An importer supplies sports and toy chains with electric ride-ons, each chain in its own colours, and the price is renegotiated every season. It now needs a self-balancing hoverboard scooter: two wheels, no handlebar, ridden standing and steered by the feet alone. It must turn on the spot and stop driving when the rider steps off. Buyers are teenagers and adults on pavements, damp ones included. The importer pays for returns, so owners should have nothing to pump up, adjust or lubricate.

The maker is a light electric vehicle works. Its machining cells allow no more than two milling set-ups per piece, and its line workers may not align anything by eye.

| Need | Target or limit |
|---|---|
| Yearly volume | 100,000 |
| Works cost | at most US$85 |
| Rider | 25 to 130 kg |
| Wheels | 6.5 inch |
| Top speed | 12 km/h |
| Ramp, full load, 5 km/h | 10 % |
| Drop off a 20 mm edge, full load | no lasting damage |
| Running time at 250 W mean draw | 0.6 h |
| Supply | 36 V nominal |
| Charger, already stocked | 42 V, 2 A, three-pin plug for a 12 mm panel socket |
| Length x width x height, level | at most 650 x 210 x 200 mm, for the carton |
| Standing height | at most 125 mm |
| Ground clearance, level | at least 25 mm |
| Mass | at most 12 kg |
| Surroundings | 0 to 40 °C, spray from the wheels |

---

**1. What the rider asks of the structure**

A 130 kg rider weighs 1275 N. With the wheels 263 mm from the middle and the pads centred at 153.5 mm, the middle carries 638 N x 0.1095 m = 70 N·m. With all the weight on one foot, the near wheel takes 1275 x 416.5/526 = 1010 N. For the 20 mm drop I assume three times that, 3.0 kN.

On the ramp, slope plus 2 % rolling drag on 140.5 kg is 165 N, or 6.8 N·m a wheel. At 12 km/h a 165 mm wheel turns at 385 rpm.

**2. Steering: two halves that twist**

A rigid deck could steer by comparing toe and heel pressure, but it would need load sensors that work over a fivefold range of rider weight. I split the board at the waist instead. Each half has its own wheel and tilt sensor, and the difference in tilt is the steering command. Balancing needs tilt sensing anyway.

**3. Drive: motors inside the wheels**

A geared motor beside each wheel would take the room that battery and electronics need, and its backlash would knock each time the balancing torque reverses. A direct hub motor avoids both. The 103 mm stator overlaps 25 mm of magnets. At an assumed gap shear of 22 kPa it gives 2π x 0.052² x 0.025 x 22,000 = 9.3 N·m, against a rating of 8.7 and a ramp need of 6.8. Peak torque is 15 N·m.

The tyre is solid rubber: it has nothing to pump up and costs less than a tube and valve. The price is a hard ride.

The wheel runs on a 6002 and a 6003 bearing. The 3.0 kN shock puts about 1.5 kN on each; the smaller one's static rating is about 2.8 kN.

**4. Holding the axle without alignment**

The 42CrMo4 axle is 16 mm thick, with an 8.5 mm bore for the motor leads. It lies in a saddle under the frame, and a 6 mm steel plate presses on its flat. The flat's two ends locate the wheel, so nobody has to align it.

- Four M8 screws at 13 N·m give about 8 kN each. The flat reaches 4.7 mm from the centre, so 32 kN holds about 150 N·m against the motor's 15.
- The shock levers on the inner screws with 3.0 x 38/33 = 3.5 kN, against 16 kN of preload.
- The plate bends at 16 kN x 8.8 mm / 270 mm³ = 520 MPa, more than plain C45 bears, so it is hardened to about 38 HRC.

**5. Frame: two castings**

A moulded ABS frame of the same section would work near its limit: the least section modulus is an estimated 1900 mm³, so 70 N·m gives 37 MPa, and ABS yields at about 40. A steel weldment would need bosses or brackets for most of the 23 threaded holes in each half. At this volume a die for A380 pays.

Rails and side walls run unbroken down to the seam, because the lower edges carry the bending. Everything that is milled, drilled or tapped is reached from the underside or the waist end, which keeps to two set-ups.

**6. Waist: a greased tube instead of bearings**

The halves twist slowly and only 25° each way. A steel tube, 30 mm outside and 24 mm inside, runs in 51 mm of each neck. Peak pressure is 6 x 70,000/(30 x 51²) = 5.4 MPa, and 16 MPa in the drop, a tenth of the casting's yield: low enough for greased metal, so ball bearings would be wasted cost. Three bought copper rings take the end thrust and two circlips hold the stack. A hardened 6 mm pin in a curved slot stops the twist.

The tube is also the only cable path between the halves. It carries ten leads in one sleeve: battery power, three motor phases, a Hall lead and four sensor wires.

**7. Battery in one half, controller in the other**

Each bay is too short for both. The 42 V charger fixes ten lithium cells in series. One string of 2.2 Ah cells holds 79 Wh and would last 0.32 h at 250 W. Two strings hold 158 Wh and last 0.63 h.

The pack's protection board carries 30 A, so the controller holds each motor to 15 A. Its twelve MOSFETs lie on a 3 mm aluminium plate screwed to the frame, which spreads their heat.

**8. Knowing that someone is aboard**

Microswitches under the pad would need seals of their own against spray. Here each pad rests on a plate that rocks 1.1° on a rib at its inner end. Two stubs press rubber plungers, which close the holes in the frame, and blades below them cut light gates after 1 mm of a 2 mm stroke. The plate then lies on the frame, so the plungers carry only their own spring force. The tread ribs stand 3 mm above the deck, more than the pad sinks, so the shoe does not bridge onto the shell.

**9. Skin, colour and spray**

The shells carry no riding load. They are 2.5 mm ABS, 2 mm in the bottom shells' sunk panels, sprayed in each chain's colour. One top shell turned end for end serves both halves, which saves a large tool. The bottom shells are handed, since both lamps face forward.

A wall in the top shell closes the wheel arch. It laps 6 mm over the bottom shell's end lip and leaves 0.6 mm round the axle.

**Making**

- Frames, rims, motor covers and stator carriers: die-cast A380 with draft, machined only at seats, faces and threads.
- Shells, pad plates, plunger rings, brackets and strap: moulded ABS. Lenses and windows: moulded PC.
- Tyres, pads, guards and plungers: pressed and cured rubber.
- Axles, pivot tube and flux rings: turned steel.
- Clamp and cooling plates: blanked, the clamp plates then hardened. Hall insulator and thermal pad: die-cut.
- Circuit boards: FR4, with parts placed and soldered.
- Bought: wound stators, magnets, bearings, pack, connectors and fasteners.

**Assembly and service**

1. Build both motors complete.
2. Press in the stop pin; join the frames on the tube with rings and circlips; fit the cable sleeve.
3. Screw the plungers to the frame with their rings. The three screws are unevenly spaced, so each blade can only stand in line with its gate.
4. Lay on pads and top shells, and screw the shells from below.
5. Clamp the axles.
6. Fit the controller, sensor brackets, battery and strap.
7. Plug in, then close each bottom shell with nine screws.

Jigs set whatever has no locating feature. A comb spaces the magnets, and another the plugs on the pack's nose. The press holds each axle by its flat and the stator by its sensor notches, so that the motor leads meet the axle's slot. Fingers in the same notches set the Hall insulator, then the Hall board on it. Nests hold the fender guards, lamp boards and foam tapes while they are stuck down, and the lenses flush with the shell while their screws are driven. Pins in the cooling plate's holes place the thermal pad.

Removing a bottom shell exposes that half's controller or battery and its sensor board. The pack comes out after the plugs taped to its nose, the plug of the indicator lead that runs under the strap, and four strap screws. A wheel comes out after its plugs, sensor bracket and clamp.

**Check against the brief**

- Volume: not shown yet. Dies and moulds suit it, but cycle times and tool life have to be worked out for 100,000 a year.
- Works cost: open until every piece is costed against the US$85. The shared top shell, solid tyres, plain waist bearing and single main board serve it.
- Rider, 130 kg: missed on one foot, by estimate. With both feet on, the worst notch in the frame is estimated at 110 MPa against a yield of 160. Standing on the middle of one pad raises the moment there from 70 to about 1010 N x 0.1095 m = 110 N·m, so a notch there could reach 170 MPa, past its yield. Both frames need deeper rails and side walls and larger radii at the notches, worked out for this stance with the foot as far in as the pad allows, for the drop below and for fatigue; that adds mass, and the cooling plate, battery strap and lamps must make way, since the running time needs all twenty cells.
- Rider, 25 kg: to be tested. A foot brings 123 N; the switch should trip at 60 to 80 N.
- 12 km/h: to be tested on a low battery, since rated torque at that speed needs the full 36 V. About 9 N·m is available there, which leaves little reserve for catching a rider who leans hard. The controller therefore tilts the deck back against the rider while torque is still in hand, from a speed that falls with the pack's voltage and has to be found by test before release; a low battery may then not reach 12 km/h. If so, the winding needs fewer turns, or the importer must be asked whether a full battery's speed counts.
- Ramp: torque met, 6.8 of 8.7 N·m; motor heating to be tested.
- 20 mm drop: missed at the assumed three times the weight, and the main weak spot. The frame's worst notch would see 3 x 110 = 330 MPa with both feet on, twice its yield, and up to 3 x 170 = 510 MPa on one foot. The axle reaches 3.0 kN x 38 mm / 326 mm³ = 350 MPa, close to the yield of C45, so it is of 42CrMo4, quenched and tempered to a yield of about 750 MPa, which costs more to buy and to turn. The model that follows doesn't have the stronger frames yet, and they hold up its release.
- Running time: 0.63 h on nominal capacity, a thin margin; to be tested. If it falls short, the pack needs cells of higher capacity.
- Supply and charger: met, 36 V pack and a 12 mm three-pin inlet for 42 V, 2 A.
- Wheels: met, 165 mm.
- Size: met, 584 x 186 x 178 mm level, within 650 x 210 x 200.
- Standing height: met, 111.5 mm of at most 125.
- Ground clearance: met, 30 mm level against 25. A half tipped 25° has only about 13 mm; should it scrape on dropped kerbs, the stop pin's slot must be shorter.
- Mass: open. The model weighs 10.5 kg, but the stronger frames may add up to 1.5 kg, which leaves nothing of the 12 kg; they have to be drawn and weighed.
- Turning on the spot and stopping when the rider steps off: provided for; to be tested.
- Spray and temperature: to be tested. The motors have only their bearings and a close-fitting cover to keep water out, and the bearings listed are open ones: sealed ones (2RS) must replace them.
- Damp pavements: grip not shown; the grooved tyres and ribbed pads have to be tested wet.
- Two milling set-ups: met; the frames take two, the axles one.
- No alignment by eye: met at the axles and foot switches by their own shape, and at the stators, the thermal pad, the glued and taped pieces and the lamp lenses by jigs. Fender guards, lamp boards, Hall boards and their insulators, magnets, the thermal pad, tapes and taped plugs have no locating features, the stators can go on their axles at any angle, and the lenses can slide on their screws, so without the jigs all of these would be set by eye.
- Upkeep by the owner: none planned; life of the waist grease to be tested.

design.py (build123d, millimetres) builds the pieces and their assembly, and ends with product, the parts list, where each made piece names the folder of its shop programs. Its other words: bodies: what moves as one, the first standing still; joins: how the copies of a body hold; joints: a tree, each at 0 in the pose drawn; holds_by: the pair that keeps a setting, or hand, or load; flexible: thin and springy; stops: copies that meet at the end of a range; rolls: how it runs on the floor; cables: drawn only; order: each copy with the way it comes from, and how far; show: about six seconds of the product at work; along: threaded on before the wire is fixed; flexes: a piece that bends as the hinge; bends: pressed aside as the other moves; in_place: wound, tied or threaded where it sits; carries: the load of its use; yearly: how many are made in a year; spec: the ratings, loads, sizes and flows of such a product; drives: what moves each axis; balances: it walks, flies, swims or balances. Part 1 of 3:

FILE: design.py
"""Self-balancing hoverboard, 6.5 inch wheels.

The pieces of a half are drawn from the waist: x runs out to its wheel, z = 0 is the axle line and the seam of the shells.
The pieces of a wheel are drawn about z, which points outward from the tyre's middle; +x points to the floor.
The lamps face -y, so the rider's left half, with the main board, lies at +x, and the right half, with the battery, at -x."""

import functools
import math
from bisect import bisect

from build123d import *


# Axes
AXLE_Z = 82.5
WHEEL_X = 263
TWIST = 20
TWIST_LIMIT = 25  # each way from level

# Skin of the shells. Rows: x, half width, height from the seam, width of the rounded corner, its fullness
TOP_ROWS = [
    (0, 34.5, 34.5, 32.5, 0.56), (12, 35, 34.5, 32.5, 0.56), (24, 37.5, 34, 32, 0.58), (36, 42.5, 33, 31, 0.61),
    (48, 50, 31.5, 30, 0.64), (60, 58.5, 29.5, 28, 0.67), (72, 67, 27.5, 26, 0.70), (84, 75.5, 26, 24, 0.73),
    (96, 83, 26, 22, 0.75), (108, 88.5, 26, 20, 0.77), (120, 91.5, 26, 19, 0.78), (132, 92, 26, 19, 0.78), (256, 92, 26, 19, 0.78),
]
BOTTOM_ROWS = [
    (0, 34.5, 34.5, 32.5, 0.56), (12, 35, 35, 32.5, 0.56), (24, 37.5, 36.5, 34, 0.56), (36, 42.5, 39, 37, 0.57),
    (48, 50, 42.5, 41, 0.58), (60, 58.5, 46, 45, 0.59), (72, 67, 49, 49, 0.60), (84, 75.5, 51, 52, 0.61),
    (96, 83, 52, 55, 0.62), (108, 88.5, 52.5, 57, 0.62), (120, 91.5, 52.5, 58, 0.62), (132, 92, 52.5, 58, 0.62), (256, 92, 52.5, 58, 0.62),
]
SKIN_FROM, SKIN_TO, SKIN_STEP = -4, 256, 10
WALL, SIDE_DRAFT, DRAFT, SHUT_OFF = 2.5, 2, 1, 3
SHELL_IN, DECK_Z = 0.8, 26

# Fender and guard
FENDER_R, FENDER_IN, FENDER_OUT, FENDER_ARCH = 93, 227, 291.5, 68
FENDER_INNER_R, FENDER_OUTER_R, FENDER_BLEND, FENDER_LEAN = 18, 20, 6, 3
GUARD_X, GUARD_W, GUARD_T, GUARD_END_Z = 247, 30, 2.5, 22

# The wheel arch is shut off by the top shell's splash wall, which laps over the bottom shell's end wall and drips onto its open skirt
SPLASH_X, SPLASH_T, END_RIB_T, LAP_GAP, LAP_Z, LAP_HALF, AXLE_NOTCH = 229, 1.6, 1.4, 0.4, 6, 79.5, 8.6

# Foot pad and its plate
PAD_IN, PAD_OUT, PAD_HALF, PAD_NOSE_R, PAD_HEEL_R = 88, 219, 71, 48, 6
PAD_UNDER, PAD_FLANGE, PAD_SEAT_Z = DECK_Z - WALL, 3.5, 21.5
PAD_RIM, PAD_WEB, PAD_SQUEEZE = 1.8, 1, 0.5  # a thin web inside the rim lets the tread sink under a light rider
TREAD_HIGH, TREAD_BORDER = 3, 7.5  # the rim lies flush with the deck, and the ribs stand above both by more than the pedal's travel
RIBS, RIB_FOCUS, RIB_PITCH, RIB_ANGLE, OUTER_RIB_ANGLE, RIB_END_R = 9, -48, 4.4, 2.2, 3.4, 1.8
CROSS_BARS, CROSS_BAR_X, CROSS_BAR_W = ((55, 4), (75, 6), (95, 6)), 105, 4  # each bar's radius, and the gaps that it bridges
PEGS = [(x, way * y) for x, y in ((103, 14), (125, 55), (165, 60), (208, 14)) for way in (1, -1)]
PEG_D, PEG_SQUEEZE, PLATE_T, PLATE_INSET, PLATE_RIB, PEDAL_TRAVEL = 4, 0.4, 2, 6.5, 1.2, 2
PLATE_RIBS_X, PLATE_RIBS_Y, HEEL_X = (114, 135, 156, 177), (-45, -27, 0, 27, 45), 96
STUB_D, STUB_Z = 16, 10
PEDAL_ANGLE = 1.1  # the plate rocks by this much on its heel rib, until its ribs lie on the frame

# Indicator window and board
WINDOW_IN, WINDOW_OUT, WINDOW_HALF, WINDOW_T = 4.5, 44, 27, 1.2
HOOK_X, HOOK_W, HOOK_T, HOOK_BARB, SIDE_CATCH_Z, TIP_CATCH_Z = 12, 6, 1, 0.4, 15, 25.5
INDICATOR_X, INDICATOR_Z, INDICATOR_L, INDICATOR_W, APERTURE = 25, 23, 34, 22, 15
INDICATOR_HOLES, INDICATOR_LEAD = [(-13, 7), (13, -7)], (11, 7.5)
BOARD_T, THIN_BOARD_T, BOARD_HOLE, BOARD_PILOT = 1.6, 1, 2.4, 1.7  # for 2.2 tapping screws

# Screw places of a half
POSTS = [(x, way * y) for x, y in ((21, 28.5), (230, 84)) for way in (1, -1)]  # bottom shell to top shell
RIM_SCREWS = [(x, way * y) for x, y in ((58, 47.5), (111, 81.5)) for way in (1, -1)]  # bottom shell to frame
REAR_SCREW = (168, 84)
CUPS = [(x, way * y) for x, y in ((78, 49.5), (140, 79), (197, 79)) for way in (1, -1)]  # frame to top shell
STRAP_SCREWS = [(x, way * 75.5) for x in (126, 154) for way in (1, -1)]
COOLER_SCREWS = [(x, way * y) for x, y in ((75, 32.5), (154, 75.5)) for way in (1, -1)]
BRACKET_SCREWS = [(x, way * 76.5) for x in (178, 218) for way in (1, -1)]
POST_D, PILOT_D, POST_PILOT, CUP_Z, WELL_D, WELL_WALL, LUG_T, M3_CLEAR, M4_CLEAR = 7.6, 3, 19, 10, 9, 1.8, 2.5, 3.4, 4.5

# Bottom shell
BOTTOM_END, END_LEAN, WING_TIP, WING_T, WING_DEEP = 237.5, 3, 250, 2, 15  # a wing on each side runs on under the fender
PANEL_STEP, PANEL_R = 0.5, 14
PANEL = [(13, -60), (13, -13), (120, -6), (198, -6), (209, -60)]
LAMP, LAMP_R = [(127, -10), (184, -10), (195, -28), (138, -28)], 15
LAMP_BACK, LENS_WALL, LAMP_TAB_Z, LAMP_TAB_T, LAMP_PILOT = 77, 1.8, -21, 2, 9
LAMP_SCREWS = [(124.5, 79.5), (198, 79.5)]
LAMP_BOARD_X, LAMP_BOARD_Z, LAMP_BOARD_L, LAMP_BOARD_W = 161, -19, 46, 17
SLIDE_REACH = 104  # where the side core of the lamp begins
INLET_X, BUTTON_X, PORT_Z, PORT_SEAT_Y, PORT_WALL, PORT_RECESS, PORT_HOLE = 131, 151, -19, 83, 2, 17, 12.2

# Frame
FRAME_INSET, FRAME_WALL, CAST_DRAFT, STOCK = 3.3, 3, 2, 0.5
RAIL_Y, RAIL_T, SIDE_WALL_Y, END_WALL = 66.5, 6, 83.5, 5.5  # rails and side walls run down to the seam unbroken: their lower edges carry the rider's bending moment
TRAY_IN, TRAY_OUT, FLOOR_Z = 47, 225, 14.5
NECK_FACE, NECK_SEAT, BARREL_R, WEB_T, NECK_WEB = 1, 52, 19.5, 4.5, 8
TRAY_PLAN, TRAY_R = [(TRAY_IN + WEB_T, 36), (92, RAIL_Y), (173, RAIL_Y), (187, SIDE_WALL_Y), (240, SIDE_WALL_Y)], 15
CHANNEL_FROM, CHANNEL_TO, CHANNEL_W, CHANNEL_OPENS = 107, 171, 4, (114, 130)  # between rail and side wall
FORK_CORES, FORK_FLOOR = [(52, 41, 4), (99, 72, 6)], 5  # x, y, diameter: they core out, from above, the forks where a side wall meets the neck and the rail
FLANGE_R, FLANGE_THIN, FLANGE_THICK, FLANGE_POCKET = 29.5, 6, 14, 10.5
PIN_D, PIN_L, PIN_R, PIN_DEPTH, PIN_PRESS, SLOT_W = 6, 30, 23.5, 23, 0.03, 6.6  # ISO 8734, 6 m6 x 30
CROSS_WALL_X, CROSS_WALL_T, BOSS_D, CUP_D, HEAD_ROOM = 166, 3.5, 8, 10, 8.4
SWITCHES = [(197.5, way * 47.5) for way in (1, -1)]
SWITCH_Z, SWITCH_FLOOR, SWITCH_HOLE, SWITCH_POCKET, RING_SCREW_R = 4, 4.5, 24, 41, 17.5
CLAMP_SCREWS = [(x, way * 13.5) for x in (191.5, 215.5) for way in (1, -1)]
SADDLE_IN, SADDLE_Z = 184, -6
SADDLE_SLOTS_X, SADDLE_SLOT_W, SADDLE_SLOT_Z = (189, 216.5), 4.6, 13.5
SEAT_ANGLES, SEAT_RELIEF = (22, 62), 0.4  # above the seam; the axle bears on these two milled flanks only, so that the screws hardly bend the saddle
CLAMP_L, CLAMP_W, CLAMP_R, CLAMP_T, CLAMP_HOLE = 45, 48, 3, 6, 8.4  # its four screws carry a locking patch, and are tightened to 13 N m, about 8 kN each

# Pivot
TUBE_D, TUBE_PLAY, TUBE_BORE, TUBE_END = 30, 0.06, 24, 58.5  # runs in grease
SLEEVE_D, SLEEVE_WALL, SLEEVE_MOUTH = 23.6, 0.5, 26.6
WASHER_D, WASHER_T = 36, 2  # DIN 7603 copper ring 30 x 36 x 2
CLIP_GROOVE_D, CLIP_GROOVE_W, CLIP_T = 28.6, 1.6, 1.5  # DIN 471, 30 x 1.5
END_PLAY = 0.6  # takes up the scatter of three washers and two necks
CLIP_X = NECK_SEAT + WASHER_T + END_PLAY / 2

# Foot switches and gyro bracket
PLUNGER_D, PLUNGER_FLANGE, PLUNGER_SQUEEZE, BLADE_W, BLADE_T = 29, 1.6, 0.3, 8, 1.6
PLUNGER_FLATS, RING_D, RING_BORE, RING_T = 26, 43, 23, 3
DOME_R, DOME_WALL, DOME_CROWN = 7.5, 0.75, 2  # about 8 N/mm, so that the switch trips under a 20 kg rider
BRACKET_IN, BRACKET_OUT, BRACKET_HALF, BRACKET_WALL = 170, 225.5, 72, 2.2
BRIDGE_HALF, BRIDGE_Z, BRACKET_DEPTH = 25.5, -21, -34
GYRO_X, GYRO_Z, GYRO_L, GYRO_W = 197.5, -26.5, 47, 108
GYRO_HOLES = [(x, y) for x in (-19, 19) for y in (-20, 20)]
GYRO_SOCKETS = {"main": (-17, 0), "indicator": (0, -13), "lamp": (17, 0)}
GATE_L, GATE_W, GATE_H, GATE_SLOT, GATE_BEAM = 13, 6.4, 10.8, 5, 8.3  # ITR9608 slotted optical switch
BLADE_Z = GYRO_Z + GATE_BEAM + PEDAL_TRAVEL / 2  # the blade cuts the beam at half of the pedal's travel

# Main board on its cooling plate
COOLER_T, COOLER_RIM, COOLER_EAR, THERMAL_PAD_T = 3, 11.5, 6, 0.3  # the plate lies on the frame's rails
MAIN_X, MAIN_IN, MAIN_OUT, MAIN_HALF, MAIN_CHAMFER = 120, 74, 164, 58, 34
STANDOFFS = [(x, way * y) for x, y in ((97, 18), (160, 34.5)) for way in (1, -1)]  # beside the capacitors and the sockets, so that no load goes through the MOSFETs' legs
STANDOFF_L, STANDOFF_THREAD, STANDOFF_FLATS, MAIN_HOLE = 8, 6, 5.5, 3.2
MAIN_Z = -COOLER_T - STANDOFF_L
FET_HOLE_OUT, FET_PINS_IN, FET_PITCH = 5, 10.7, 2.54  # TO-220, from the board's edge
FETS_ON_CHAMFER, FETS_ON_SIDE = (24, 37), (119, 131.5, 144, 156.5)
PHASE_PADS = [(104, 30), (125, 38), (150, 38)]
BATTERY_PADS = {"plus": (84, 6), "minus": (84, -6)}
MAIN_SOCKETS = {"left hall": (159, -22), "left gyro": (159, -7), "right gyro": (159, 7), "right hall": (159, 22), "button": (106, 19), "inlet": (87, 19)}
PLUG_HEIGHT = 4

# Battery and strap
CELL_D, CELL_L, CELL_PITCH, CELL_X, WRAP_T = 18.2, 65, 18.6, 97.5, 0.6  # 18650
PACK_IN, PACK_OUT, BMS_IN, BMS_HALF = 96, 164, 84, 44
STRAP_X, STRAP_W, STRAP_T, STRAP_RIB = 140, 42, 2, 1.2
FOAM_W, FOAM_L, FOAM_T, FOAM_GAP = 30, 100, 2, 1.3  # the strap presses the pack into this tape

# Wheel
TYRE_R, TYRE_HALF, TYRE_FLAT, TYRE_CROWN, TYRE_SHOULDER = 82.5, 22.5, 8, 2.5, 8
TYRE_STRETCH, BEARING_PRESS = 1.4, 0.02  # on the radius, and on the diameter
BEARING_SLIDE, WHEEL_FLOAT = 0.01, 0.2  # the turning outer rings are pressed home; the standing inner rings slide on the axle, g6, between its two shoulders
TREAD_GROOVES, TREAD_WAVES, TREAD_WAVE_R, TREAD_W, TREAD_DEPTH, SHOULDER_SLOTS, SLOT_FROM = (-11, -3.5, 3.5, 11), 36, 13, 1.6, 1.4, 72, 15
HUB_R, HUB_FACE, HUB_FLOOR, DRUM_R, LIP_R, LIP_L = 66, 29, 23.5, 61, 65, 12.5
PETALS, PETAL_R, PETAL_ROOT, PETAL_DEPTH, PETAL_DRAFT, SPOKE_ROOT_W, SPOKE_ANGLE = 6, 56, 18, 2, 6, 9, 14
RIM_FACE, RIM_BORE_R, COVER_T, COVER_SCREW_R, COVER_SCREWS, SPIGOT_L = -18, 57, 3, 61, 6, 3
FLUX_FROM, FLUX_TO, FLUX_BORE_R, FLUX_PRESS = -10, 18, 54.5, 0.1
POLES, MAGNET_T, MAGNET_ANGLE, AIR_GAP = 30, 2.5, 11.4, 0.5
TEETH, STACK_FROM, STACK_TO, STATOR_BORE_R, YOKE_R, TOOTH_W, SLOT_MOUTH, END_TURNS = 27, -9, 16, 30, 35, 4.4, 2.4, 5
STATOR_R = FLUX_BORE_R - MAGNET_T - AIR_GAP
HALL_ANGLES, HALL_R, HALL_BOARD_R, HALL_BOARD_ANGLE = (-40, 0, 40), 50.4, (41, 52.5), 100
HALL_LEAD_R, HALL_TAB_R, HALL_TAB_W = 28.5, 25.5, 21  # a tab brings the lead over the stator's bore, where it leaves on the side away from the cover
INSULATOR_R, INSULATOR_ANGLE, INSULATOR_T = (35, 49), 108, 0.5
OUTER_BEARING, OUTER_BEARING_Z = (15, 32, 9), 14  # 6002
INNER_BEARING, INNER_BEARING_Z = (17, 35, 10), -22.5  # 6003
AXLE_D, AXLE_BORE, AXLE_FLAT, AXLE_FROM, AXLE_TO = 16, 8.5, 6.5, -86, 22.5
FLAT_PLAY = 0.2  # the clamp lies between the two ends of the axle's flat, which place the wheel and keep it from pulling out
COLLAR_D, CARRIER_SEAT_D, CARRIER_FROM, CARRIER_TO, PRESS = 20, 18, 1, 12, 0.05
WIRE_SLOT_Z, WIRE_SLOT_L, WIRE_SLOT_W, AXLE_BORE_TO = -6, 11, 8, -1
KNURL_DEPTH = 0.2  # the seats of flux ring, stack and carrier are knurled, to carry the torque hot and cold

# Leads and their plugs
PHASE_WIRE, POWER_WIRE, SIGNAL_LEAD, THIN_WIRE = 2.2, 3, 2.4, 1.3
INLET_PIN_R, MOTOR_SLEEVE_WALL = 2.7, 0.4
BULLET_D, BULLET_L, SM_PLUG, XT60 = 5.5, 26, (26, 13, 7.5), (15, 15.5, 8)
TAPE_L, TAPE_W, TAPE_T, TAPE_Z, TAPE_DENT = 88, 25, 1, -16, 0.3  # the right half's plugs stand on the pack's nose, well above the belly
PLUG_TOP, GYRO_PLUG_Y, BULLET_Y, HALL_PLUG_Y, XT60_Y, XT60_Z = -12, -6.5, (-16.5, -22.5, -28.5), -38.5, 15, -9


def slope(degrees):
    return math.tan(math.radians(degrees))


def polar(radius, degrees, centre=(0, 0)):
    return centre[0] + radius * math.cos(math.radians(degrees)), centre[1] + radius * math.sin(math.radians(degrees))


def posts(spots, d, z0, z1, draft=0):
    """Round posts or pins, d across at z0, that grow by the draft toward z1."""
    height, planes = abs(z1 - z0), [Plane((x, y, z0), z_dir=(0, 0, math.copysign(1, z1 - z0))) for x, y in spots]
    if draft:
        return [Solid.make_cone(d / 2, d / 2 + height * slope(draft), height, plane) for plane in planes]
    return [Solid.make_cylinder(d / 2, height, plane) for plane in planes]


def drafted(sketch, z0, z1, draft):
    """The sketch, laid at z0 and drawn to z1, narrowing by the draft."""
    with BuildPart() as prism:
        extrude(sketch, abs(z1 - z0), dir=(0, 0, 1), taper=draft)
    return Pos(0, 0, z0) * (prism.part if z1 > z0 else prism.part.mirror(Plane.XY))


def outline(corners, radius=0):
    """A closed outline through the corners, which are rounded if a radius is given."""
    clockwise = sum(a[0] * b[1] - b[0] * a[1] for a, b in zip(corners, [*corners[1:], corners[0]])) < 0
    with BuildSketch() as sketch:
        Polygon(*(corners[::-1] if clockwise else corners), align=None)
        if radius:
            fillet(sketch.vertices(), radius)
    return sketch.sketch


def block(x0, x1, y0, y1, z0, z1, draft=0, radius=0):
    """A rib, lug or pocket that has these sides at z0 and narrows toward z1."""
    return drafted(outline([(x0, y0), (x1, y0), (x1, y1), (x0, y1)], radius), z0, z1, draft)


def both_sides(solid):
    return [solid, solid.mirror(Plane.XZ)]


def turned(profile, axis=Axis.Z):
    """A solid of revolution from (radius, place along the axis) corners."""
    with BuildPart() as solid:
        if axis == Axis.Z:
            revolve(Plane.XZ * outline(profile), axis)
        else:
            revolve(outline([(x, r) for r, x in profile]), axis)
    return solid.part


THREAD_PITCH = {3: 0.5, 4: 0.7, 8: 1.25}
TAP_DRILL = {3: 2.5, 4: 3.3, 8: 6.8}
TAP_DEPTH = {3: 7, 4: 9, 8: 16.5}


def drill_depth(d):
    return TAP_DEPTH[d] + 2 * THREAD_PITCH[d]


def tapped(spots, d, z):
    """Blind tapped holes that go up from z, each with the drill's run-out and point."""
    core, thread, drilled = TAP_DRILL[d] / 2, TAP_DEPTH[d], drill_depth(d)
    hole = turned([(0, 0), (d / 2, 0), (d / 2, thread), (core, thread), (core, drilled), (0, drilled + core / slope(59))])
    return [Pos(x, y, z) * hole for x, y in spots]


# ---------------------------------------------------------------- skin


def row_at(rows, x):
    """The sizes at x, on curves that pass through the rows and never overshoot them."""

    def rate(j, i):
        return (rows[j + 1][i] - rows[j][i]) / (rows[j + 1][0] - rows[j][0]) if 0 <= j < len(rows) - 1 else 0

    def tangent(j, i):
        before, after = rate(j - 1, i), rate(j, i)
        return 2 * before * after / (before + after) if before * after > 0 else 0

    k = min(max(bisect([row[0] for row in rows], x) - 1, 0), len(rows) - 2)
    step = rows[k + 1][0] - rows[k][0]
    t = min(max((x - rows[k][0]) / step, 0), 1)
    return [
        (1 + 2 * t) * (1 - t) ** 2 * rows[k][i] + t * (1 - t) ** 2 * step * tangent(k, i)
        + t * t * (3 - 2 * t) * rows[k + 1][i] + t * t * (t - 1) * step * tangent(k + 1, i)
        for i in range(1, 5)
    ]


@functools.cache
def hull(side, inset):
    """The smooth body of a half above (side 1) or below (side -1) the seam, lying inset under the skin."""
    rows, sections = TOP_ROWS if side > 0 else BOTTOM_ROWS, []
    for x in range(SKIN_FROM, SKIN_TO + 1, SKIN_STEP):
        half, high, corner, full = row_at(rows, x)
        before, after = row_at(rows, x - 4), row_at(rows, x + 4)
        across, up = (math.hypot(1, (after[i] - before[i]) / 8) for i in (0, 1))
        half, high, corner = half - inset * across, high - inset * up, corner - inset * across
        lean = slope(SIDE_DRAFT) * across * full * high
        poles = [(half, 0), (half - lean, full * high), (half - (1 - full) * corner, high), (half - corner, high)]
        rear, front = ([Vector(x, way * y, side * z) for y, z in poles] for way in (1, -1))
        sections.append(Wire([Edge.make_bezier(*rear), Edge.make_line(rear[-1], front[-1]), Edge.make_bezier(*front[::-1]), Edge.make_line(front[0], rear[0])]))
    return Solid.make_loft(sections)


def fender_section(inset):
    """The fender's section, x along the axle and y the radius."""
    lean, top = slope(FENDER_LEAN), FENDER_R - inset
    inner, outer = FENDER_IN + inset, FENDER_OUT - inset + lean * FENDER_ARCH
    with BuildSketch() as sketch:
        Polygon((inner, 0), (outer, 0), (outer - lean * top, top), (inner + lean * top, top), align=None)
        fillet(sketch.vertices().group_by(Axis.Y)[-1].sort_by(Axis.X)[0], FENDER_INNER_R - inset)
        fillet(sketch.vertices().group_by(Axis.Y)[-1].sort_by(Axis.X)[-1], FENDER_OUTER_R - inset)
    return sketch.sketch


@functools.cache
def top_body(inset):
    """Deck and fender as one solid, blended where they meet."""
    with BuildPart() as body:
        revolve(fender_section(inset), Axis.X, 180)
        add(hull(1, inset))
        boxes = [(edge, edge.bounding_box()) for edge in body.edges().filter_by(GeomType.BSPLINE)]
        fillet([edge for edge, box in boxes if FENDER_IN < box.min.X and box.max.X < SKIN_TO - 2 and 1 < box.max.Z < DECK_Z + 1], FENDER_BLEND + inset)
    return body.part


def pad_outline(grow=0):
    with BuildSketch() as sketch:
        with Locations(((PAD_IN + PAD_OUT) / 2, 0)):
            Rectangle(PAD_OUT - PAD_IN + 2 * grow, 2 * (PAD_HALF + grow))
        fillet(sketch.vertices().group_by(Axis.X)[0], PAD_NOSE_R + grow)
        fillet(sketch.vertices().group_by(Axis.X)[-1], max(PAD_HEEL_R + grow, 1.5))
    return sketch.sketch


def window_outline(grow=0):
    with BuildSketch() as sketch:
        with Locations((WINDOW_IN - grow, 0)):
            Rectangle(WINDOW_OUT - WINDOW_IN + 2 * grow, 2 * (WINDOW_HALF + grow), align=(Align.MIN, Align.CENTER))
        fillet(sketch.vertices().group_by(Axis.X)[-1], WINDOW_HALF - HOOK_W / 2 - 1 + grow)
        fillet(sketch.vertices().group_by(Axis.X)[0], 1.5 + grow)
    return sketch.sketch


def lamp_outline(grow=0):
    """The lamp's leaf shape as seen from the front: x along the half, y up."""
    with BuildSketch() as sketch:
        add(outline(LAMP))
        corners = sketch.vertices().sort_by(Axis.X)
        fillet([corners[1], corners[2]], LAMP_R)
        fillet([sketch.vertices().sort_by(Axis.X)[k] for k in (0, -1)], 2.5)
        if grow:
            offset(amount=grow)
    return sketch.sketch


def through_side(sketch, y0, y1, draft=0):
    """A sketch seen from the front, drawn across the half from y0 to y1."""
    return Plane.XZ * drafted(sketch, -y0, -y1, draft)


# ---------------------------------------------------------------- shells, pad and lamps

# Each hook of the window: a frame whose x points out of the window's edge at the height of its catch, and the hook's height
HOOKS = [
    (Location((HOOK_X, WINDOW_HALF, SIDE_CATCH_Z), (0, 0, 90)), 8),
    (Location((HOOK_X, -WINDOW_HALF, SIDE_CATCH_Z), (0, 0, -90)), 8),
    (Location((WINDOW_OUT, 0, TIP_CATCH_Z)), 8),
]
INDICATOR_SCREWS = [(INDICATOR_X + x, y) for x, y in INDICATOR_HOLES]


def hook_slots():
    side = HOOK_W / 2 + 1.1
    return [place * (block(-HOOK_T - 1.9, 2, -side, side, high + 4, 0, SHUT_OFF) & block(-6, 0.35, -8, 8, high + 4, 0, 0.5)) for place, high in HOOKS]


def hook_lane():
    """Gives a hook its width, with draft."""
    return block(-3, 12, -HOOK_W / 2, HOOK_W / 2, 12, -4, 0.6)


def wheel_arch():
    return turned([(0, WHEEL_X), (FENDER_ARCH, WHEEL_X), (FENDER_ARCH, FENDER_OUT + 40), (0, FENDER_OUT + 40)], Axis.X)


def top_trim():
    """Ends the top shell at the waist."""
    return block(SHELL_IN, FENDER_OUT + 20, -120, 120, 0, 120, DRAFT)


def axle_notch(side):
    """Lets the axle into a wall from above (side 1) or from below (side -1)."""
    reach = LAP_Z + 1
    with BuildSketch() as sketch:
        Circle(AXLE_NOTCH)
        corner = polar(AXLE_NOTCH, -side * SHUT_OFF)
        mouth = (corner[0] + (reach + abs(corner[1])) * slope(SHUT_OFF), side * reach)
        add(outline([corner, mouth, (-mouth[0], mouth[1]), (-corner[0], corner[1])]))
    return along_neck(sketch.sketch, TRAY_OUT, SPLASH_X + 2 * SPLASH_T)


def splash_wall():
    high = DECK_Z + 2 * FENDER_BLEND
    spread = high * slope(0.6)
    return block(SPLASH_X - spread, SPLASH_X + SPLASH_T + spread, -100, 100, high, 0, 0.6) - axle_notch(-1)


def make_top_shell():
    with BuildPart() as room:
        add(top_body(WALL))
        add(posts(POSTS, POST_D, 0, 60, 0.6), mode=Mode.SUBTRACT)
        add(posts(CUPS, POST_D, CUP_Z, 40, 0.6), mode=Mode.SUBTRACT)
        add(splash_wall(), mode=Mode.SUBTRACT)
        add([block(x - 1, x + 1, y, y * 1.3, 40, 1, 0.5) for x, y in POSTS], mode=Mode.SUBTRACT)  # ribs tie the posts to the wall
        add(posts(INDICATOR_SCREWS, 4.4, INDICATOR_Z + BOARD_T, 40, DRAFT), mode=Mode.SUBTRACT)
        add([place * block(0.1, 2.4 if place.position.Y == 0 else 8, -HOOK_W / 2 - 1.3, HOOK_W / 2 + 1.3, high + 6, 0) for place, high in HOOKS], mode=Mode.SUBTRACT)  # ledges for the window's hooks
    with BuildPart() as window_seat:
        add(drafted(window_outline(0.15), 10, 45, 0))
        add(hull(1, WINDOW_T + 0.05), mode=Mode.SUBTRACT)
    with BuildPart() as shell:
        add(top_body(0))
        add(top_trim(), mode=Mode.INTERSECT)
        add(room.part, mode=Mode.SUBTRACT)
        add(wheel_arch(), mode=Mode.SUBTRACT)
        add(drafted(pad_outline(), DECK_Z - WALL - 1, DECK_Z + 3, 0), mode=Mode.SUBTRACT)
        add(window_seat.part, mode=Mode.SUBTRACT)
        add(posts([(INDICATOR_X, 0)], APERTURE, 26, 40), mode=Mode.SUBTRACT)
        add(hook_slots(), mode=Mode.SUBTRACT)
        add(posts(POSTS, PILOT_D + 0.1, 0, POST_PILOT, -0.5), mode=Mode.SUBTRACT)
        add(posts(CUPS, PILOT_D + 0.1, CUP_Z, CUP_Z + 12, -0.5), mode=Mode.SUBTRACT)
        add(posts(INDICATOR_SCREWS, BOARD_PILOT, INDICATOR_Z, INDICATOR_Z + 7.1), mode=Mode.SUBTRACT)
    return shell.part


def make_indicator_window():
    with BuildPart() as hooks:
        for place, high in HOOKS:
            nose = HOOK_BARB + 0.25
            section = outline([(-HOOK_T - 0.15, high), (-HOOK_T + 0.1, -3), (-0.1, -3), (nose, -0.6), (nose, -0.05), (0.13, -0.05), (0.02, high)])
            add(place * (through_side(section, -HOOK_W, HOOK_W) & hook_lane()))
        add(hull(1, WINDOW_T / 2), mode=Mode.INTERSECT)
    with BuildPart() as window:
        add(drafted(window_outline(), SIDE_CATCH_Z, 45, 0.55))
        add(hull(1, 0), mode=Mode.INTERSECT)
        add(hull(1, WINDOW_T), mode=Mode.SUBTRACT)
        split(bisect_by=Plane.YZ.offset(WINDOW_IN + 0.25))  # a square edge for the gate
        add(hooks.part)
    return window.part


def make_fender_guard():
    with BuildSketch() as section:
        add(fender_section(-GUARD_T))
        add(fender_section(0), mode=Mode.SUBTRACT)
        with Locations((GUARD_X, FENDER_ARCH)):
            Rectangle(GUARD_W, FENDER_R, align=Align.MIN, mode=Mode.INTERSECT)
        fillet([section.vertices().group_by(Axis.X)[k].sort_by(Axis.Y)[-1] for k in (0, -1)], 1.2)
    with BuildPart() as guard:
        revolve(section.sketch, Axis.X, 180)
        split(bisect_by=Plane.XY.offset(GUARD_END_Z))
    return guard.part


def pad_tread():
    """A fan of ribs that opens toward the wheel, bridged by curved bars."""

    def wedge(first, last):
        return outline([(RIB_FOCUS, 0), *(polar(2 * PAD_OUT, angle, (RIB_FOCUS, 0)) for angle in (first, last))])

    with BuildSketch() as tread:
        for k in range(-(RIBS // 2), RIBS // 2 + 1):
            way, near = math.copysign(1, k), abs(k) * RIB_PITCH - RIB_ANGLE / 2
            rib = wedge(way * near, way * (near + (OUTER_RIB_ANGLE if abs(k) == RIBS // 2 else RIB_ANGLE))) & pad_outline(-TREAD_BORDER)
            add(offset(offset(rib, -RIB_END_R, mode=Mode.PRIVATE), RIB_END_R, mode=Mode.PRIVATE))
        for radius, gaps in CROSS_BARS:
            with BuildLine(mode=Mode.PRIVATE) as middle:
                CenterArc((CROSS_BAR_X, 0), radius, -60, 120)
            add(SlotArc(middle.wire(), CROSS_BAR_W, mode=Mode.PRIVATE) & wedge(-gaps / 2 * RIB_PITCH, gaps / 2 * RIB_PITCH))
    return tread.sketch


def make_foot_pad():
    with BuildPart() as pad:
        add(drafted(pad_outline(-0.3), PAD_UNDER, DECK_Z, 0))
        fillet(pad.edges().group_by(Axis.Z)[-1], 0.8)
        add(drafted(pad_outline(PAD_FLANGE), PAD_SEAT_Z, PAD_UNDER + PAD_SQUEEZE, 0))  # the shell squeezes this flange onto the frame
        add(drafted(pad_outline(-PAD_RIM), PAD_SEAT_Z, PAD_UNDER, 0), mode=Mode.SUBTRACT)
        add(drafted(pad_outline(-PAD_RIM) - pad_outline(0.3 - PLATE_INSET), PAD_UNDER, DECK_Z - PAD_WEB, 0), mode=Mode.SUBTRACT)
        add(drafted(pad_tread(), DECK_Z, DECK_Z + TREAD_HIGH, 0))
        fillet(pad.edges().group_by(Axis.Z)[-1], 0.6)
        add(posts(PEGS, PEG_D + PEG_SQUEEZE, PAD_UNDER, PAD_UNDER - PLATE_T - 1))
    return pad.part


def make_pad_plate():
    """Rocks on its heel rib; the rider's weight lays its tapered ribs flat on the frame, and the stubs work the plungers."""
    under, floor = PAD_UNDER - PLATE_T, FLOOR_Z + FRAME_WALL
    rise, half = PEDAL_TRAVEL / (SWITCHES[0][0] - HEEL_X), PLATE_RIB / 2
    with BuildPart() as ribs:
        add([block(x - half, x + half, -PAD_HALF, PAD_HALF, under, floor, DRAFT) for x in PLATE_RIBS_X])
        add([block(HEEL_X, PAD_OUT, y - half, y + half, under, floor, DRAFT) for y in PLATE_RIBS_Y])
        add(drafted(pad_outline(-PLATE_INSET - 1), under, floor, DRAFT), mode=Mode.INTERSECT)
        wedge = [(HEEL_X, floor), (PAD_OUT, floor + rise * (PAD_OUT - HEEL_X)), (PAD_OUT, under), (HEEL_X, under)]
        add(through_side(outline(wedge), -PAD_HALF, PAD_HALF), mode=Mode.INTERSECT)
    with BuildPart() as plate:
        add(drafted(pad_outline(-PLATE_INSET), under, PAD_UNDER, 0))
        add(ribs.part)
        add(block(HEEL_X - 0.9, HEEL_X + 0.9, -26, 26, under, floor, DRAFT))
        add(posts(SWITCHES, STUB_D, STUB_Z, under, DRAFT))
        add(posts(SWITCHES, STUB_D - 2 * PLATE_T, STUB_Z + PLATE_T, PAD_UNDER, DRAFT), mode=Mode.SUBTRACT)
        add(posts(PEGS, PEG_D, floor, PAD_UNDER), mode=Mode.SUBTRACT)
    return plate.part


def wells(rear):
    """Where the screws of a bottom shell sit; rear is the sign of y on the side away from the lamp."""
    return [*POSTS, *RIM_SCREWS, (REAR_SCREW[0], rear * REAR_SCREW[1])]


def bottom_trim():
    """Ends the bottom shell at the waist, and at the wheel in a leaning edge that sweeps out into the wings."""
    deep = 70
    foot, knee = (BOTTOM_END - (deep - WING_DEEP) * slope(END_LEAN), -deep), (BOTTOM_END, -WING_DEEP)
    with BuildSketch() as side_view:
        with BuildLine():
            Polyline((WING_TIP, -WING_T), (WING_TIP + 0.1, 0), (SHELL_IN, 0), (SHELL_IN + deep * slope(1.2), -deep), foot, knee)
            TangentArc(knee, (WING_TIP, -WING_T), tangent=Vector(knee) - Vector(foot))
        make_face()
    return through_side(side_view.sketch, -120, 120)


def end_rib():
    """The bottom shell's end wall, with the lip that rises behind the splash wall."""
    deep, face = 60, SPLASH_X - LAP_GAP
    spread = (deep + LAP_Z) * slope(0.5)
    with BuildPart() as rib:
        add(hull(-1, WALL / 2))
        add(block(TRAY_OUT, BOTTOM_END, -LAP_HALF, LAP_HALF, 0, LAP_Z, SHUT_OFF))
        add(block(face - END_RIB_T - spread, face + spread, -100, 100, -deep, LAP_Z, 0.5), mode=Mode.INTERSECT)
        add([axle_notch(1), *posts(POSTS, WELL_D + WELL_WALL, 0, -deep, DRAFT)], mode=Mode.SUBTRACT)
    return rib.part


def lamp_opening():
    return through_side(lamp_outline(0.4), -SLIDE_REACH, -LAMP_BACK - 3, 0.6)


def port_plane(x, y):
    """A frame on the axis of the button or the inlet, with z pointing out of the rear wall."""
    return Plane((x, y, PORT_Z), x_dir=(1, 0, 0), z_dir=(0, 1, 0))


def port_holes():
    seat = PORT_SEAT_Y
    bore = turned([(0, seat - PORT_WALL - 1), (PORT_HOLE / 2, seat - PORT_WALL - 1), (PORT_HOLE / 2, seat), (PORT_RECESS / 2, seat), (PORT_RECESS / 2 + 0.2, 95), (0, 95)])
    return [port_plane(x, 0) * bore for x in (INLET_X, BUTTON_X)]


def bottom_shell(ports):
    """A bottom shell with its lamp toward -y."""
    with BuildPart() as room:
        add(hull(-1, WALL))
        add(posts(wells(1), WELL_D + 2 * WELL_WALL, 0, -60, DRAFT), mode=Mode.SUBTRACT)
        add(posts([(x, -y) for x, y in LAMP_SCREWS], 6, LAMP_TAB_Z, -45, DRAFT), mode=Mode.SUBTRACT)
        if ports:
            reach = PORT_RECESS / 2 + PORT_WALL
            with BuildSketch() as seat:  # a flat inner face for the two nuts, which runs down into the wall
                with Locations((INLET_X, PORT_Z), (BUTTON_X, PORT_Z)):
                    Circle(reach)
                add(outline([polar(reach, 178, (INLET_X, PORT_Z)), polar(reach, 2, (BUTTON_X, PORT_Z)), (BUTTON_X + reach + 1, -45), (INLET_X - reach - 1, -45)]))
            add(through_side(seat.sketch, PORT_SEAT_Y - PORT_WALL, 95), mode=Mode.SUBTRACT)
    with BuildPart() as panel:
        with BuildSketch() as side_view:
            add(outline(PANEL))
            fillet(side_view.vertices().group_by(Axis.Y)[-1].sort_by(Axis.X)[-1], PANEL_R)
        add(through_side(side_view.sketch, -100, 100))
        add(hull(-1, PANEL_STEP), mode=Mode.SUBTRACT)
    with BuildPart() as shell:
        add(hull(-1, 0))
        add(bottom_trim(), mode=Mode.INTERSECT)
        add(panel.part, mode=Mode.SUBTRACT)
        add(room.part, mode=Mode.SUBTRACT)
        add(posts(wells(1), WELL_D, -LUG_T, -60, DRAFT), mode=Mode.SUBTRACT)
        add(posts(wells(1), M4_CLEAR, 1, -LUG_T - 1), mode=Mode.SUBTRACT)
        add(end_rib())
        add(lamp_opening(), mode=Mode.SUBTRACT)
        add(posts([(x, -y) for x, y in LAMP_SCREWS], 2.3, LAMP_TAB_Z, LAMP_TAB_Z - LAMP_PILOT), mode=Mode.SUBTRACT)
        if ports:
            add(port_holes(), mode=Mode.SUBTRACT)
    return shell.part


def make_left_bottom_shell():
    return bottom_shell(ports=True)


def make_right_bottom_shell():
    with BuildPart() as shell:
        add(bottom_shell(ports=False))
        mirror(about=Plane.XZ, mode=Mode.REPLACE)
    return shell.part


@functools.cache
def make_left_lamp_lens():
    with BuildPart() as hollow:
        add(through_side(lamp_outline(-LENS_WALL), -LAMP_BACK, -93, 0.6))
        add(hull(-1, LENS_WALL), mode=Mode.INTERSECT)
    with BuildPart() as lens:
        add(through_side(lamp_outline(-0.1), -LAMP_BACK, -93, 0.6))
        add(hull(-1, 0.1), mode=Mode.INTERSECT)
        for x, y in LAMP_SCREWS:  # a forked tab at each end
            tip = x + math.copysign(3.5, x - LAMP_BOARD_X)
            low, high = LAMP_TAB_Z - 0.02, LAMP_TAB_Z + LAMP_TAB_T + 0.02
            add(through_side(outline([(tip, low), (LAMP_BOARD_X, low), (LAMP_BOARD_X, high), (tip, high)]), -LAMP_BACK, -y - 3.5, 0.6))
            with BuildSketch(Plane.XY.offset(LAMP_TAB_Z - 0.1)):
                with Locations((x, -y + 2)):
                    SlotCenterToCenter(4, 3.2, rotation=90)
            extrude(amount=LAMP_TAB_T + 0.2, mode=Mode.SUBTRACT)
        add(hollow.part, mode=Mode.SUBTRACT)
    return lens.part


def make_right_lamp_lens():
    with BuildPart() as lens:
        add(make_left_lamp_lens())
        mirror(about=Plane.XZ, mode=Mode.REPLACE)
    return lens.part


# ---------------------------------------------------------------- frame and pivot

RING_ANGLES, RING_TURNS = (90, 200, 330), (0, 180)  # uneven, so that a ring goes on one way only and sets its plunger's blade in line with the gate
RING_SCREWS = [polar(RING_SCREW_R, turn + angle, switch) for switch, turn in zip(SWITCHES, RING_TURNS) for angle in RING_ANGLES]
CLAMP_X = (CLAMP_SCREWS[0][0] + CLAMP_SCREWS[-1][0]) / 2
SEAT_CUTTER_D, SEAT_CUTTER_Y, SEAT_TOP = 12, 21, 20  # the end mill that faces the washer's seat


def along_neck(sketch, x0, x1, draft=0):
    """A sketch seen from the wheel (y across, z up), drawn along the axle line from x0 to x1."""
    return Plane.YZ * drafted(sketch, x0, x1, draft)


def frame_taps(left):
    """The M4 holes of a frame; their bosses' faces lie in the seam."""
    return [*RIM_SCREWS, (REAR_SCREW[0], REAR_SCREW[1] if left else -REAR_SCREW[1]), *BRACKET_SCREWS, *(COOLER_SCREWS if left else STRAP_SCREWS)]


def flange_pockets(left):
    """What the bore's slide forms in the flange: two lightening pockets, and the left frame's pin hole or the right frame's stop slot."""
    begin = 20 if left else 52
    arcs = [(-90 + way * begin, way * (86 - begin), 6) for way in (1, -1)]
    if not left:
        overrun = math.degrees((SLOT_W - PIN_D) / 2 / PIN_R)
        arcs.append((-90 - TWIST_LIMIT + overrun, 2 * (TWIST_LIMIT - overrun), SLOT_W))
    with BuildSketch() as sketch:
        for start, sweep_angle, width in arcs:
            with BuildLine(mode=Mode.PRIVATE) as middle:
                CenterArc((0, 0), PIN_R, min(start, start + sweep_angle), abs(sweep_angle))
            SlotArc(middle.wire(), width + 0.4)
    pockets = [along_neck(sketch.sketch, NECK_FACE - STOCK, FLANGE_POCKET, 1.2)]
    return pockets + [Plane.YZ * pin for pin in posts([(0, -PIN_R)], PIN_D - 0.4, NECK_FACE - STOCK, NECK_FACE + PIN_DEPTH + 1, -1.2) if left]


def bore_core():
    return turned([(0, -2), (TUBE_D / 2 - 0.3, -2), (TUBE_D / 2 - 1.3, NECK_SEAT + 3), (0, NECK_SEAT + 3)], Axis.X)


def tray_plan():
    """The hollow as seen from below: the bay between the rails, and a channel outside each rail."""
    low, (narrow, wide) = RAIL_Y + RAIL_T, CHANNEL_OPENS
    channel = [(CHANNEL_FROM, low), (CHANNEL_TO, low), (CHANNEL_TO, SIDE_WALL_Y), (wide, SIDE_WALL_Y), (narrow, low + CHANNEL_W), (CHANNEL_FROM, low + CHANNEL_W)]
    bay = drafted(outline([*TRAY_PLAN, *[(x, -y) for x, y in TRAY_PLAN[::-1]]], TRAY_R), 0, DECK_Z, CAST_DRAFT)
    return [bay, *both_sides(drafted(outline(channel, CHANNEL_W / 2 - 0.1), 0, DECK_Z, CAST_DRAFT))]


def tray_room(left):
    """The hollow of the tray, with the floor, ribs and bosses left standing in it."""
    roof, lean = 40, slope(CAST_DRAFT)

    def rib(x0, x1, y0, y1, z):  # sizes at the rib's free edge
        spread = (roof - z) * lean
        return block(x0 - spread, x1 + spread, y0 - spread, y1 + spread, roof, z, CAST_DRAFT)

    with BuildPart() as room:
        add(tray_plan())
        add(hull(1, FRAME_INSET + FRAME_WALL), mode=Mode.INTERSECT)
        add(block(TRAY_IN, TRAY_OUT - END_WALL, -100, 100, 0, roof, CAST_DRAFT), mode=Mode.INTERSECT)
        add(drafted(pad_outline(0.5), roof, FLOOR_Z, CAST_DRAFT), mode=Mode.SUBTRACT)
        add(drafted(pad_outline(PAD_FLANGE + 3.5), roof, PAD_SEAT_Z - FRAME_WALL, CAST_DRAFT), mode=Mode.SUBTRACT)
        add(both_sides(rib(CROSS_WALL_X, CROSS_WALL_X + CROSS_WALL_T, 16, RAIL_Y + 1, 0.5)), mode=Mode.SUBTRACT)
        add([rib(NECK_SEAT + SEAT_CUTTER_D + 3, PAD_IN + 4, y - 1.2, y + 1.2, FLOOR_Z + 0.5) for y in (-13, 0, 13)], mode=Mode.SUBTRACT)
        add(both_sides(rib(TRAY_IN, PAD_IN + 6, 28.5, 32, FLOOR_Z + 0.5)), mode=Mode.SUBTRACT)
        add(posts(frame_taps(left), BOSS_D, 0, roof, CAST_DRAFT), mode=Mode.SUBTRACT)
        add(posts(RIM_SCREWS[:2], BOSS_D + 3.5, 0, 14, -10), mode=Mode.SUBTRACT)  # a swelling makes up for the hole in the wall's lower edge
        ties = [(BRACKET_SCREWS[2][0], 3, BRACKET_SCREWS[2][1], 0.5), (CUPS[2][0], CUP_D / 2 + 2, RAIL_Y + 1, CUP_Z - FRAME_WALL + 0.5)]
        for x, half, y, z in ties if left else [*ties, (STRAP_SCREWS[0][0], BOSS_D / 2 - 0.8, RAIL_Y + 1, 0.5)]:  # ribs tie these bosses to the walls
            add(both_sides(rib(x - half, x + half, y, 95, z)), mode=Mode.SUBTRACT)
        add([rib(x, TRAY_OUT, y - 3.4, y + 3.4, 0.5) for x, y in BRACKET_SCREWS[2:]], mode=Mode.SUBTRACT)
        add(posts(CUPS, CUP_D + 3.6, CUP_Z - FRAME_WALL, roof, CAST_DRAFT), mode=Mode.SUBTRACT)
        add(posts(SWITCHES, SWITCH_POCKET + 4, SWITCH_Z, roof, CAST_DRAFT), mode=Mode.SUBTRACT)
        add([rib(x + 18, TRAY_OUT, y - 12, y + 12, SWITCH_Z + 0.5) for x, y in SWITCHES], mode=Mode.SUBTRACT)  # webs tie the switch bosses to the end wall
    return room.part


def saddle():
    """The axle's seat with its four bolt bosses."""
    (x, y), top = CLAMP_SCREWS[2], PAD_SEAT_Z - 1
    with BuildPart() as seat:
        add(block(SADDLE_IN - 0.7, TRAY_OUT - 1, -12.7, 12.7, top, SADDLE_Z, CAST_DRAFT))
        add(block(x, TRAY_OUT - 1, -y - 6, y + 6, top, SADDLE_Z, CAST_DRAFT))
        add(posts(CLAMP_SCREWS, 14, SADDLE_Z, top, CAST_DRAFT))
    return seat.part


def saddle_pockets():
    """Core the saddle out from above: a pocket between the two pairs of screws, and a shallow slot along each pair's bridge over the axle."""
    y, half = CLAMP_SCREWS[0][1] - 3, SADDLE_SLOT_W / 2
    slots = [block(x - half, x + half, -y, y, PAD_SEAT_Z + 1, SADDLE_SLOT_Z, CAST_DRAFT, half - 0.1) for x in SADDLE_SLOTS_X]
    return [block(CLAMP_X - 5.5, CLAMP_X + 5.5, -y, y, DECK_Z, AXLE_D / 2 + 3.5, 3, 4), *slots]


def corner_cores():
    """Pins that core out the four corners where a side wall, a cross wall and a boss meet."""
    return posts([(x + math.copysign(1.5, x - GYRO_X), y + math.copysign(6.5, y)) for x, y in BRACKET_SCREWS], 3.2, 0, 10, -CAST_DRAFT)


def fork_cores(grow=0):
    return [pin for x, y, d in FORK_CORES for pin in posts([(x, y), (x, -y)], d + 2 * grow, FORK_FLOOR - grow, DECK_Z + 4, CAST_DRAFT)]


def cored_bosses(left):
    """The bosses inside the walls, which are cored out from above."""
    return [*BRACKET_SCREWS, *(COOLER_SCREWS if left else STRAP_SCREWS)]


def saddle_groove():
    """The groove as cast: a flared mouth, two flat flanks that carry the stock for the axle's seat, and a relieved crown."""
    clear = AXLE_D / 2 + SEAT_RELIEF
    side = [(clear + 11 * slope(CAST_DRAFT), -10), (clear, 1), *[polar(AXLE_D / 2 + 0.05, angle) for angle in SEAT_ANGLES]]
    other = [(-y, z) for y, z in side[::-1]]
    with BuildSketch() as sketch:
        with BuildLine():
            Polyline(*other, *side)
            ThreePointArc(side[-1], (0, clear), other[0])
        make_face()
    return along_neck(sketch.sketch, SADDLE_IN - 3, TRAY_OUT + 30)


def neck(left):
    """Barrel, flange and their ribs."""
    lean, face = slope(CAST_DRAFT), NECK_FACE - STOCK
    with BuildPart() as flange:
        add(turned([(0, face), (FLANGE_R, face), (FLANGE_R, FLANGE_THICK), (0, FLANGE_THICK)], Axis.X))
        steps = [(-1, -32), (FLANGE_THICK - 32 * lean, -32), (FLANGE_THICK, 0), (FLANGE_THIN, 0), (FLANGE_THIN - 32 * lean, 32), (-1, 32)]
        add(through_side(outline(steps), -40, 40), mode=Mode.INTERSECT)
    with BuildPart() as seat:  # the pad on which the washer bears
        with BuildSketch() as end_view:
            Circle(BARREL_R)
            add(outline([(BARREL_R, 0), (BARREL_R + 25 * lean, 25), (-BARREL_R - 25 * lean, 25), (-BARREL_R, 0)]))
        add(along_neck(end_view.sketch, TRAY_IN + 2, NECK_SEAT + 5))
        low = NECK_SEAT + 0.3
        add(through_side(outline([(TRAY_IN, -20), (low, -20), (low + 46 * slope(1.5), 26), (TRAY_IN, 26)]), -30, 30), mode=Mode.INTERSECT)
    with BuildPart() as skirt:  # the tray's end wall, carried on below the seam
        add(block(TRAY_IN, TRAY_IN + WEB_T, -40, 40, 0, -25, 1.2))
        add(along_neck(outline([(-36, 0), (-15, -25), (15, -25), (36, 0)]), TRAY_IN - 1, NECK_SEAT), mode=Mode.INTERSECT)
    with BuildPart() as barrel:
        add(turned([(0, NECK_FACE + 1), (BARREL_R, NECK_FACE + 1), (BARREL_R, TRAY_IN + 2), (0, TRAY_IN + 2)], Axis.X))
        add([flange.part, seat.part, skirt.part])
        add(both_sides(block(FLANGE_THICK - 4, TRAY_IN + 2, 11.5, 14.7, -8, -21, CAST_DRAFT)))
        ramp = outline([(FLANGE_THIN - 3, 0), (FLANGE_THIN - 3, 19.5), (34, 19.5), (TRAY_IN + 2.5, 26.5), (TRAY_IN + 2.5, 0)])
        add(both_sides(block(FLANGE_THIN - 3, TRAY_IN + 2.5, 12.4, 18.6, 5, 27, CAST_DRAFT) & through_side(ramp, 0, 20)))
        add(block(FLANGE_THICK - 2, TRAY_IN + 2, -1.5, 1.5, -16, -24, CAST_DRAFT))
        if left:
            with BuildSketch() as boss:
                with Locations((0, -PIN_R)):
                    Circle(5.5)
                add(outline([(-5.5, -PIN_R), (5.5, -PIN_R), (5.8, -15), (-5.8, -15)]))
            add(along_neck(boss.sketch, FLANGE_THICK - 3, 30) & block(0, 30, -10, 10, -15, -31, CAST_DRAFT))
    return barrel.part


def web_openings():
    """Notches for the top shell's posts and the indicator's leads."""
    x, y = POSTS[0]
    return both_sides(block(x - 5.2, x + 13, y - 5.2, y + 26, NECK_WEB + 1, -1, CAST_DRAFT, 7))

@functools.cache
def frame_casting(left):
    floor, roof = FLOOR_Z + FRAME_WALL, 40
    with BuildPart() as envelope:
        add(block(TRAY_IN, TRAY_OUT, -100, 100, 0, roof, CAST_DRAFT))
        add(block(NECK_FACE + 1.5, TRAY_IN + 2, -60, 60, 0, NECK_WEB, CAST_DRAFT))
    with BuildPart() as recess:  # for the pad's plate
        add(drafted(pad_outline(-PAD_RIM - 1), PAD_SEAT_Z + 1, floor, 3))
        fillet(recess.edges().group_by(Axis.Z)[0], 1)
    with BuildPart() as frame:
        add(hull(1, FRAME_INSET))
        add(envelope.part, mode=Mode.INTERSECT)
        add(tray_room(left), mode=Mode.SUBTRACT)
        add([saddle(), neck(left)])
        add(drafted(pad_outline(PAD_FLANGE + 0.8), PAD_SEAT_Z + 6, PAD_SEAT_Z, 3), mode=Mode.SUBTRACT)
        add(recess.part, mode=Mode.SUBTRACT)
        add(posts(SWITCHES, SWITCH_POCKET - 0.6, SWITCH_Z + SWITCH_FLOOR, PAD_SEAT_Z + 1, CAST_DRAFT), mode=Mode.SUBTRACT)
        add(posts(SWITCHES, SWITCH_HOLE, SWITCH_Z, SWITCH_Z + SWITCH_FLOOR + 1, 3), mode=Mode.SUBTRACT)
        add(posts(CUPS, CUP_D - 0.6, CUP_Z, roof, CAST_DRAFT), mode=Mode.SUBTRACT)
        add(posts(CUPS, M4_CLEAR, CUP_Z - FRAME_WALL, CUP_Z + 1, 3), mode=Mode.SUBTRACT)
        add(posts(CUPS, HEAD_ROOM, CUP_Z - FRAME_WALL, -1, CAST_DRAFT), mode=Mode.SUBTRACT)
        add(saddle_pockets(), mode=Mode.SUBTRACT)
        add(posts(cored_bosses(left), 4.2, FLOOR_Z - 0.5, DECK_Z, 3), mode=Mode.SUBTRACT)
        add([*corner_cores(), *fork_cores()], mode=Mode.SUBTRACT)
        add([saddle_groove(), *web_openings()], mode=Mode.SUBTRACT)
        add([bore_core(), *flange_pockets(left)], mode=Mode.SUBTRACT)
        add(posts(frame_taps(left), TAP_DRILL[4] - 0.2, 0, 9, -2), mode=Mode.SUBTRACT)
        add(posts(CLAMP_SCREWS, TAP_DRILL[8] - 0.3, SADDLE_Z, SADDLE_Z + 18, -2), mode=Mode.SUBTRACT)
    return frame.part


def machined_frame(left):
    bore, point = TUBE_D / 2, 2.9 / slope(59)
    with BuildPart() as frame:
        add(frame_casting(left))
        add(block(-2, NECK_FACE, -40, 40, -40, 40), mode=Mode.SUBTRACT)
        add(turned([(0, NECK_FACE), (bore + 0.5, NECK_FACE), (bore, NECK_FACE + 0.5), (bore, NECK_SEAT + 3), (0, NECK_SEAT + 3)], Axis.X), mode=Mode.SUBTRACT)  # H8
        with BuildSketch(Plane.XY.offset(SEAT_TOP)):
            with Locations((NECK_SEAT + SEAT_CUTTER_D / 2, 0)):
                SlotCenterToCenter(2 * SEAT_CUTTER_Y, SEAT_CUTTER_D, rotation=90)
        extrude(amount=-50, mode=Mode.SUBTRACT)
        add(turned([(0, SADDLE_IN - 3), (AXLE_D / 2, SADDLE_IN - 3), (AXLE_D / 2, TRAY_OUT + 3), (0, TRAY_OUT + 3)], Axis.X), mode=Mode.SUBTRACT)  # the axle's seat
        add(tapped(frame_taps(left), 4, 0), mode=Mode.SUBTRACT)
        add(tapped(CLAMP_SCREWS, 8, SADDLE_Z), mode=Mode.SUBTRACT)
        add(posts(RING_SCREWS, 3, SWITCH_Z, SWITCH_Z + SWITCH_FLOOR), mode=Mode.SUBTRACT)
        if left:
            seat, end = (PIN_D - PIN_PRESS) / 2, NECK_FACE + PIN_DEPTH
            add(Pos(0, 0, -PIN_R) * turned([(0, 0), (seat, 0), (seat, end), (2.9, end), (2.9, end + 1), (0, end + 1 + point)], Axis.X), mode=Mode.SUBTRACT)
    return frame.part


def make_left_frame():
    return machined_frame(left=True)


def make_right_frame():
    return machined_frame(left=False)


def make_pivot_tube():
    outer, inner, groove = (TUBE_D - TUBE_PLAY) / 2, TUBE_BORE / 2, CLIP_GROOVE_D / 2
    end = [
        (outer, CLIP_X - 0.1), (groove, CLIP_X - 0.1), (groove, CLIP_X - 0.1 + CLIP_GROOVE_W), (outer, CLIP_X - 0.1 + CLIP_GROOVE_W),
        (outer, TUBE_END - 0.6), (outer - 0.6, TUBE_END), (inner + 1, TUBE_END), (inner, TUBE_END - 1),
    ]
    with BuildPart() as tube:
        with BuildSketch(Plane.XZ):
            add(outline([*end, *[(r, -z) for r, z in end[::-1]]]))
        revolve()
    return tube.part


CLAMP_HOLES = [(x - CLAMP_X, y) for x, y in CLAMP_SCREWS]


def make_axle_clamp():
    with BuildPart() as clamp:
        with BuildSketch():
            RectangleRounded(CLAMP_L, CLAMP_W, CLAMP_R)
        extrude(amount=CLAMP_T)
        with Locations(*CLAMP_HOLES):
            Hole(CLAMP_HOLE / 2)
    return clamp.part


# ---------------------------------------------------------------- foot switches, brackets and boards


def dome_profile():
    """The outside of a plunger's dome, from its crown to its foot."""
    return [(DOME_R, STUB_Z - SWITCH_Z), (SWITCH_HOLE / 2 - 1, 0)]


def make_plunger():
    """A rubber dome whose blade dips into the optical gate; z = 0 is the frame's face."""
    (crown, top), (rim, _) = dome_profile()
    lean = (rim - crown) / top
    hollow = [(rim - DOME_WALL * math.hypot(1, lean) - lean * z, z) for z in (0, top - DOME_CROWN)]
    with BuildPart() as plunger:
        with BuildSketch(Plane.XZ):
            add(outline([(0, top), *dome_profile(), (PLUNGER_D / 2, 0), (PLUNGER_D / 2, -PLUNGER_FLANGE), (hollow[0][0] + 0.2, -PLUNGER_FLANGE), *hollow, (0, top - DOME_CROWN)]))
        revolve()
        Box(PLUNGER_FLATS, 2 * PLUNGER_D, 2 * PLUNGER_D, mode=Mode.INTERSECT)  # two flats keep the blade in line with the gate
        add(block(-BLADE_T / 2 - 0.4, BLADE_T / 2 + 0.4, -BLADE_W / 2 - 0.4, BLADE_W / 2 + 0.4, top - DOME_CROWN + 0.5, BLADE_Z - SWITCH_Z, DRAFT))
    return plunger.part


def make_plunger_ring():
    with BuildPart() as ring:
        with BuildSketch():
            Circle(RING_D / 2)
            Circle(RING_BORE / 2, mode=Mode.SUBTRACT)
            with Locations(*[polar(RING_SCREW_R, angle) for angle in RING_ANGLES]):
                Circle(M3_CLEAR / 2, mode=Mode.SUBTRACT)
        extrude(amount=-RING_T)
        with BuildSketch():
            Circle(PLUNGER_D / 2 + 0.2)
            Rectangle(PLUNGER_FLATS + 0.3, RING_D, mode=Mode.INTERSECT)
        extrude(amount=PLUNGER_SQUEEZE - PLUNGER_FLANGE, mode=Mode.SUBTRACT)
    return ring.part


TUB_Z = BRIDGE_Z - BRACKET_WALL
TUB_HALF = GYRO_W / 2 + 0.7
GYRO_SCREWS = [(GYRO_X + x, y) for x, y in GYRO_HOLES]
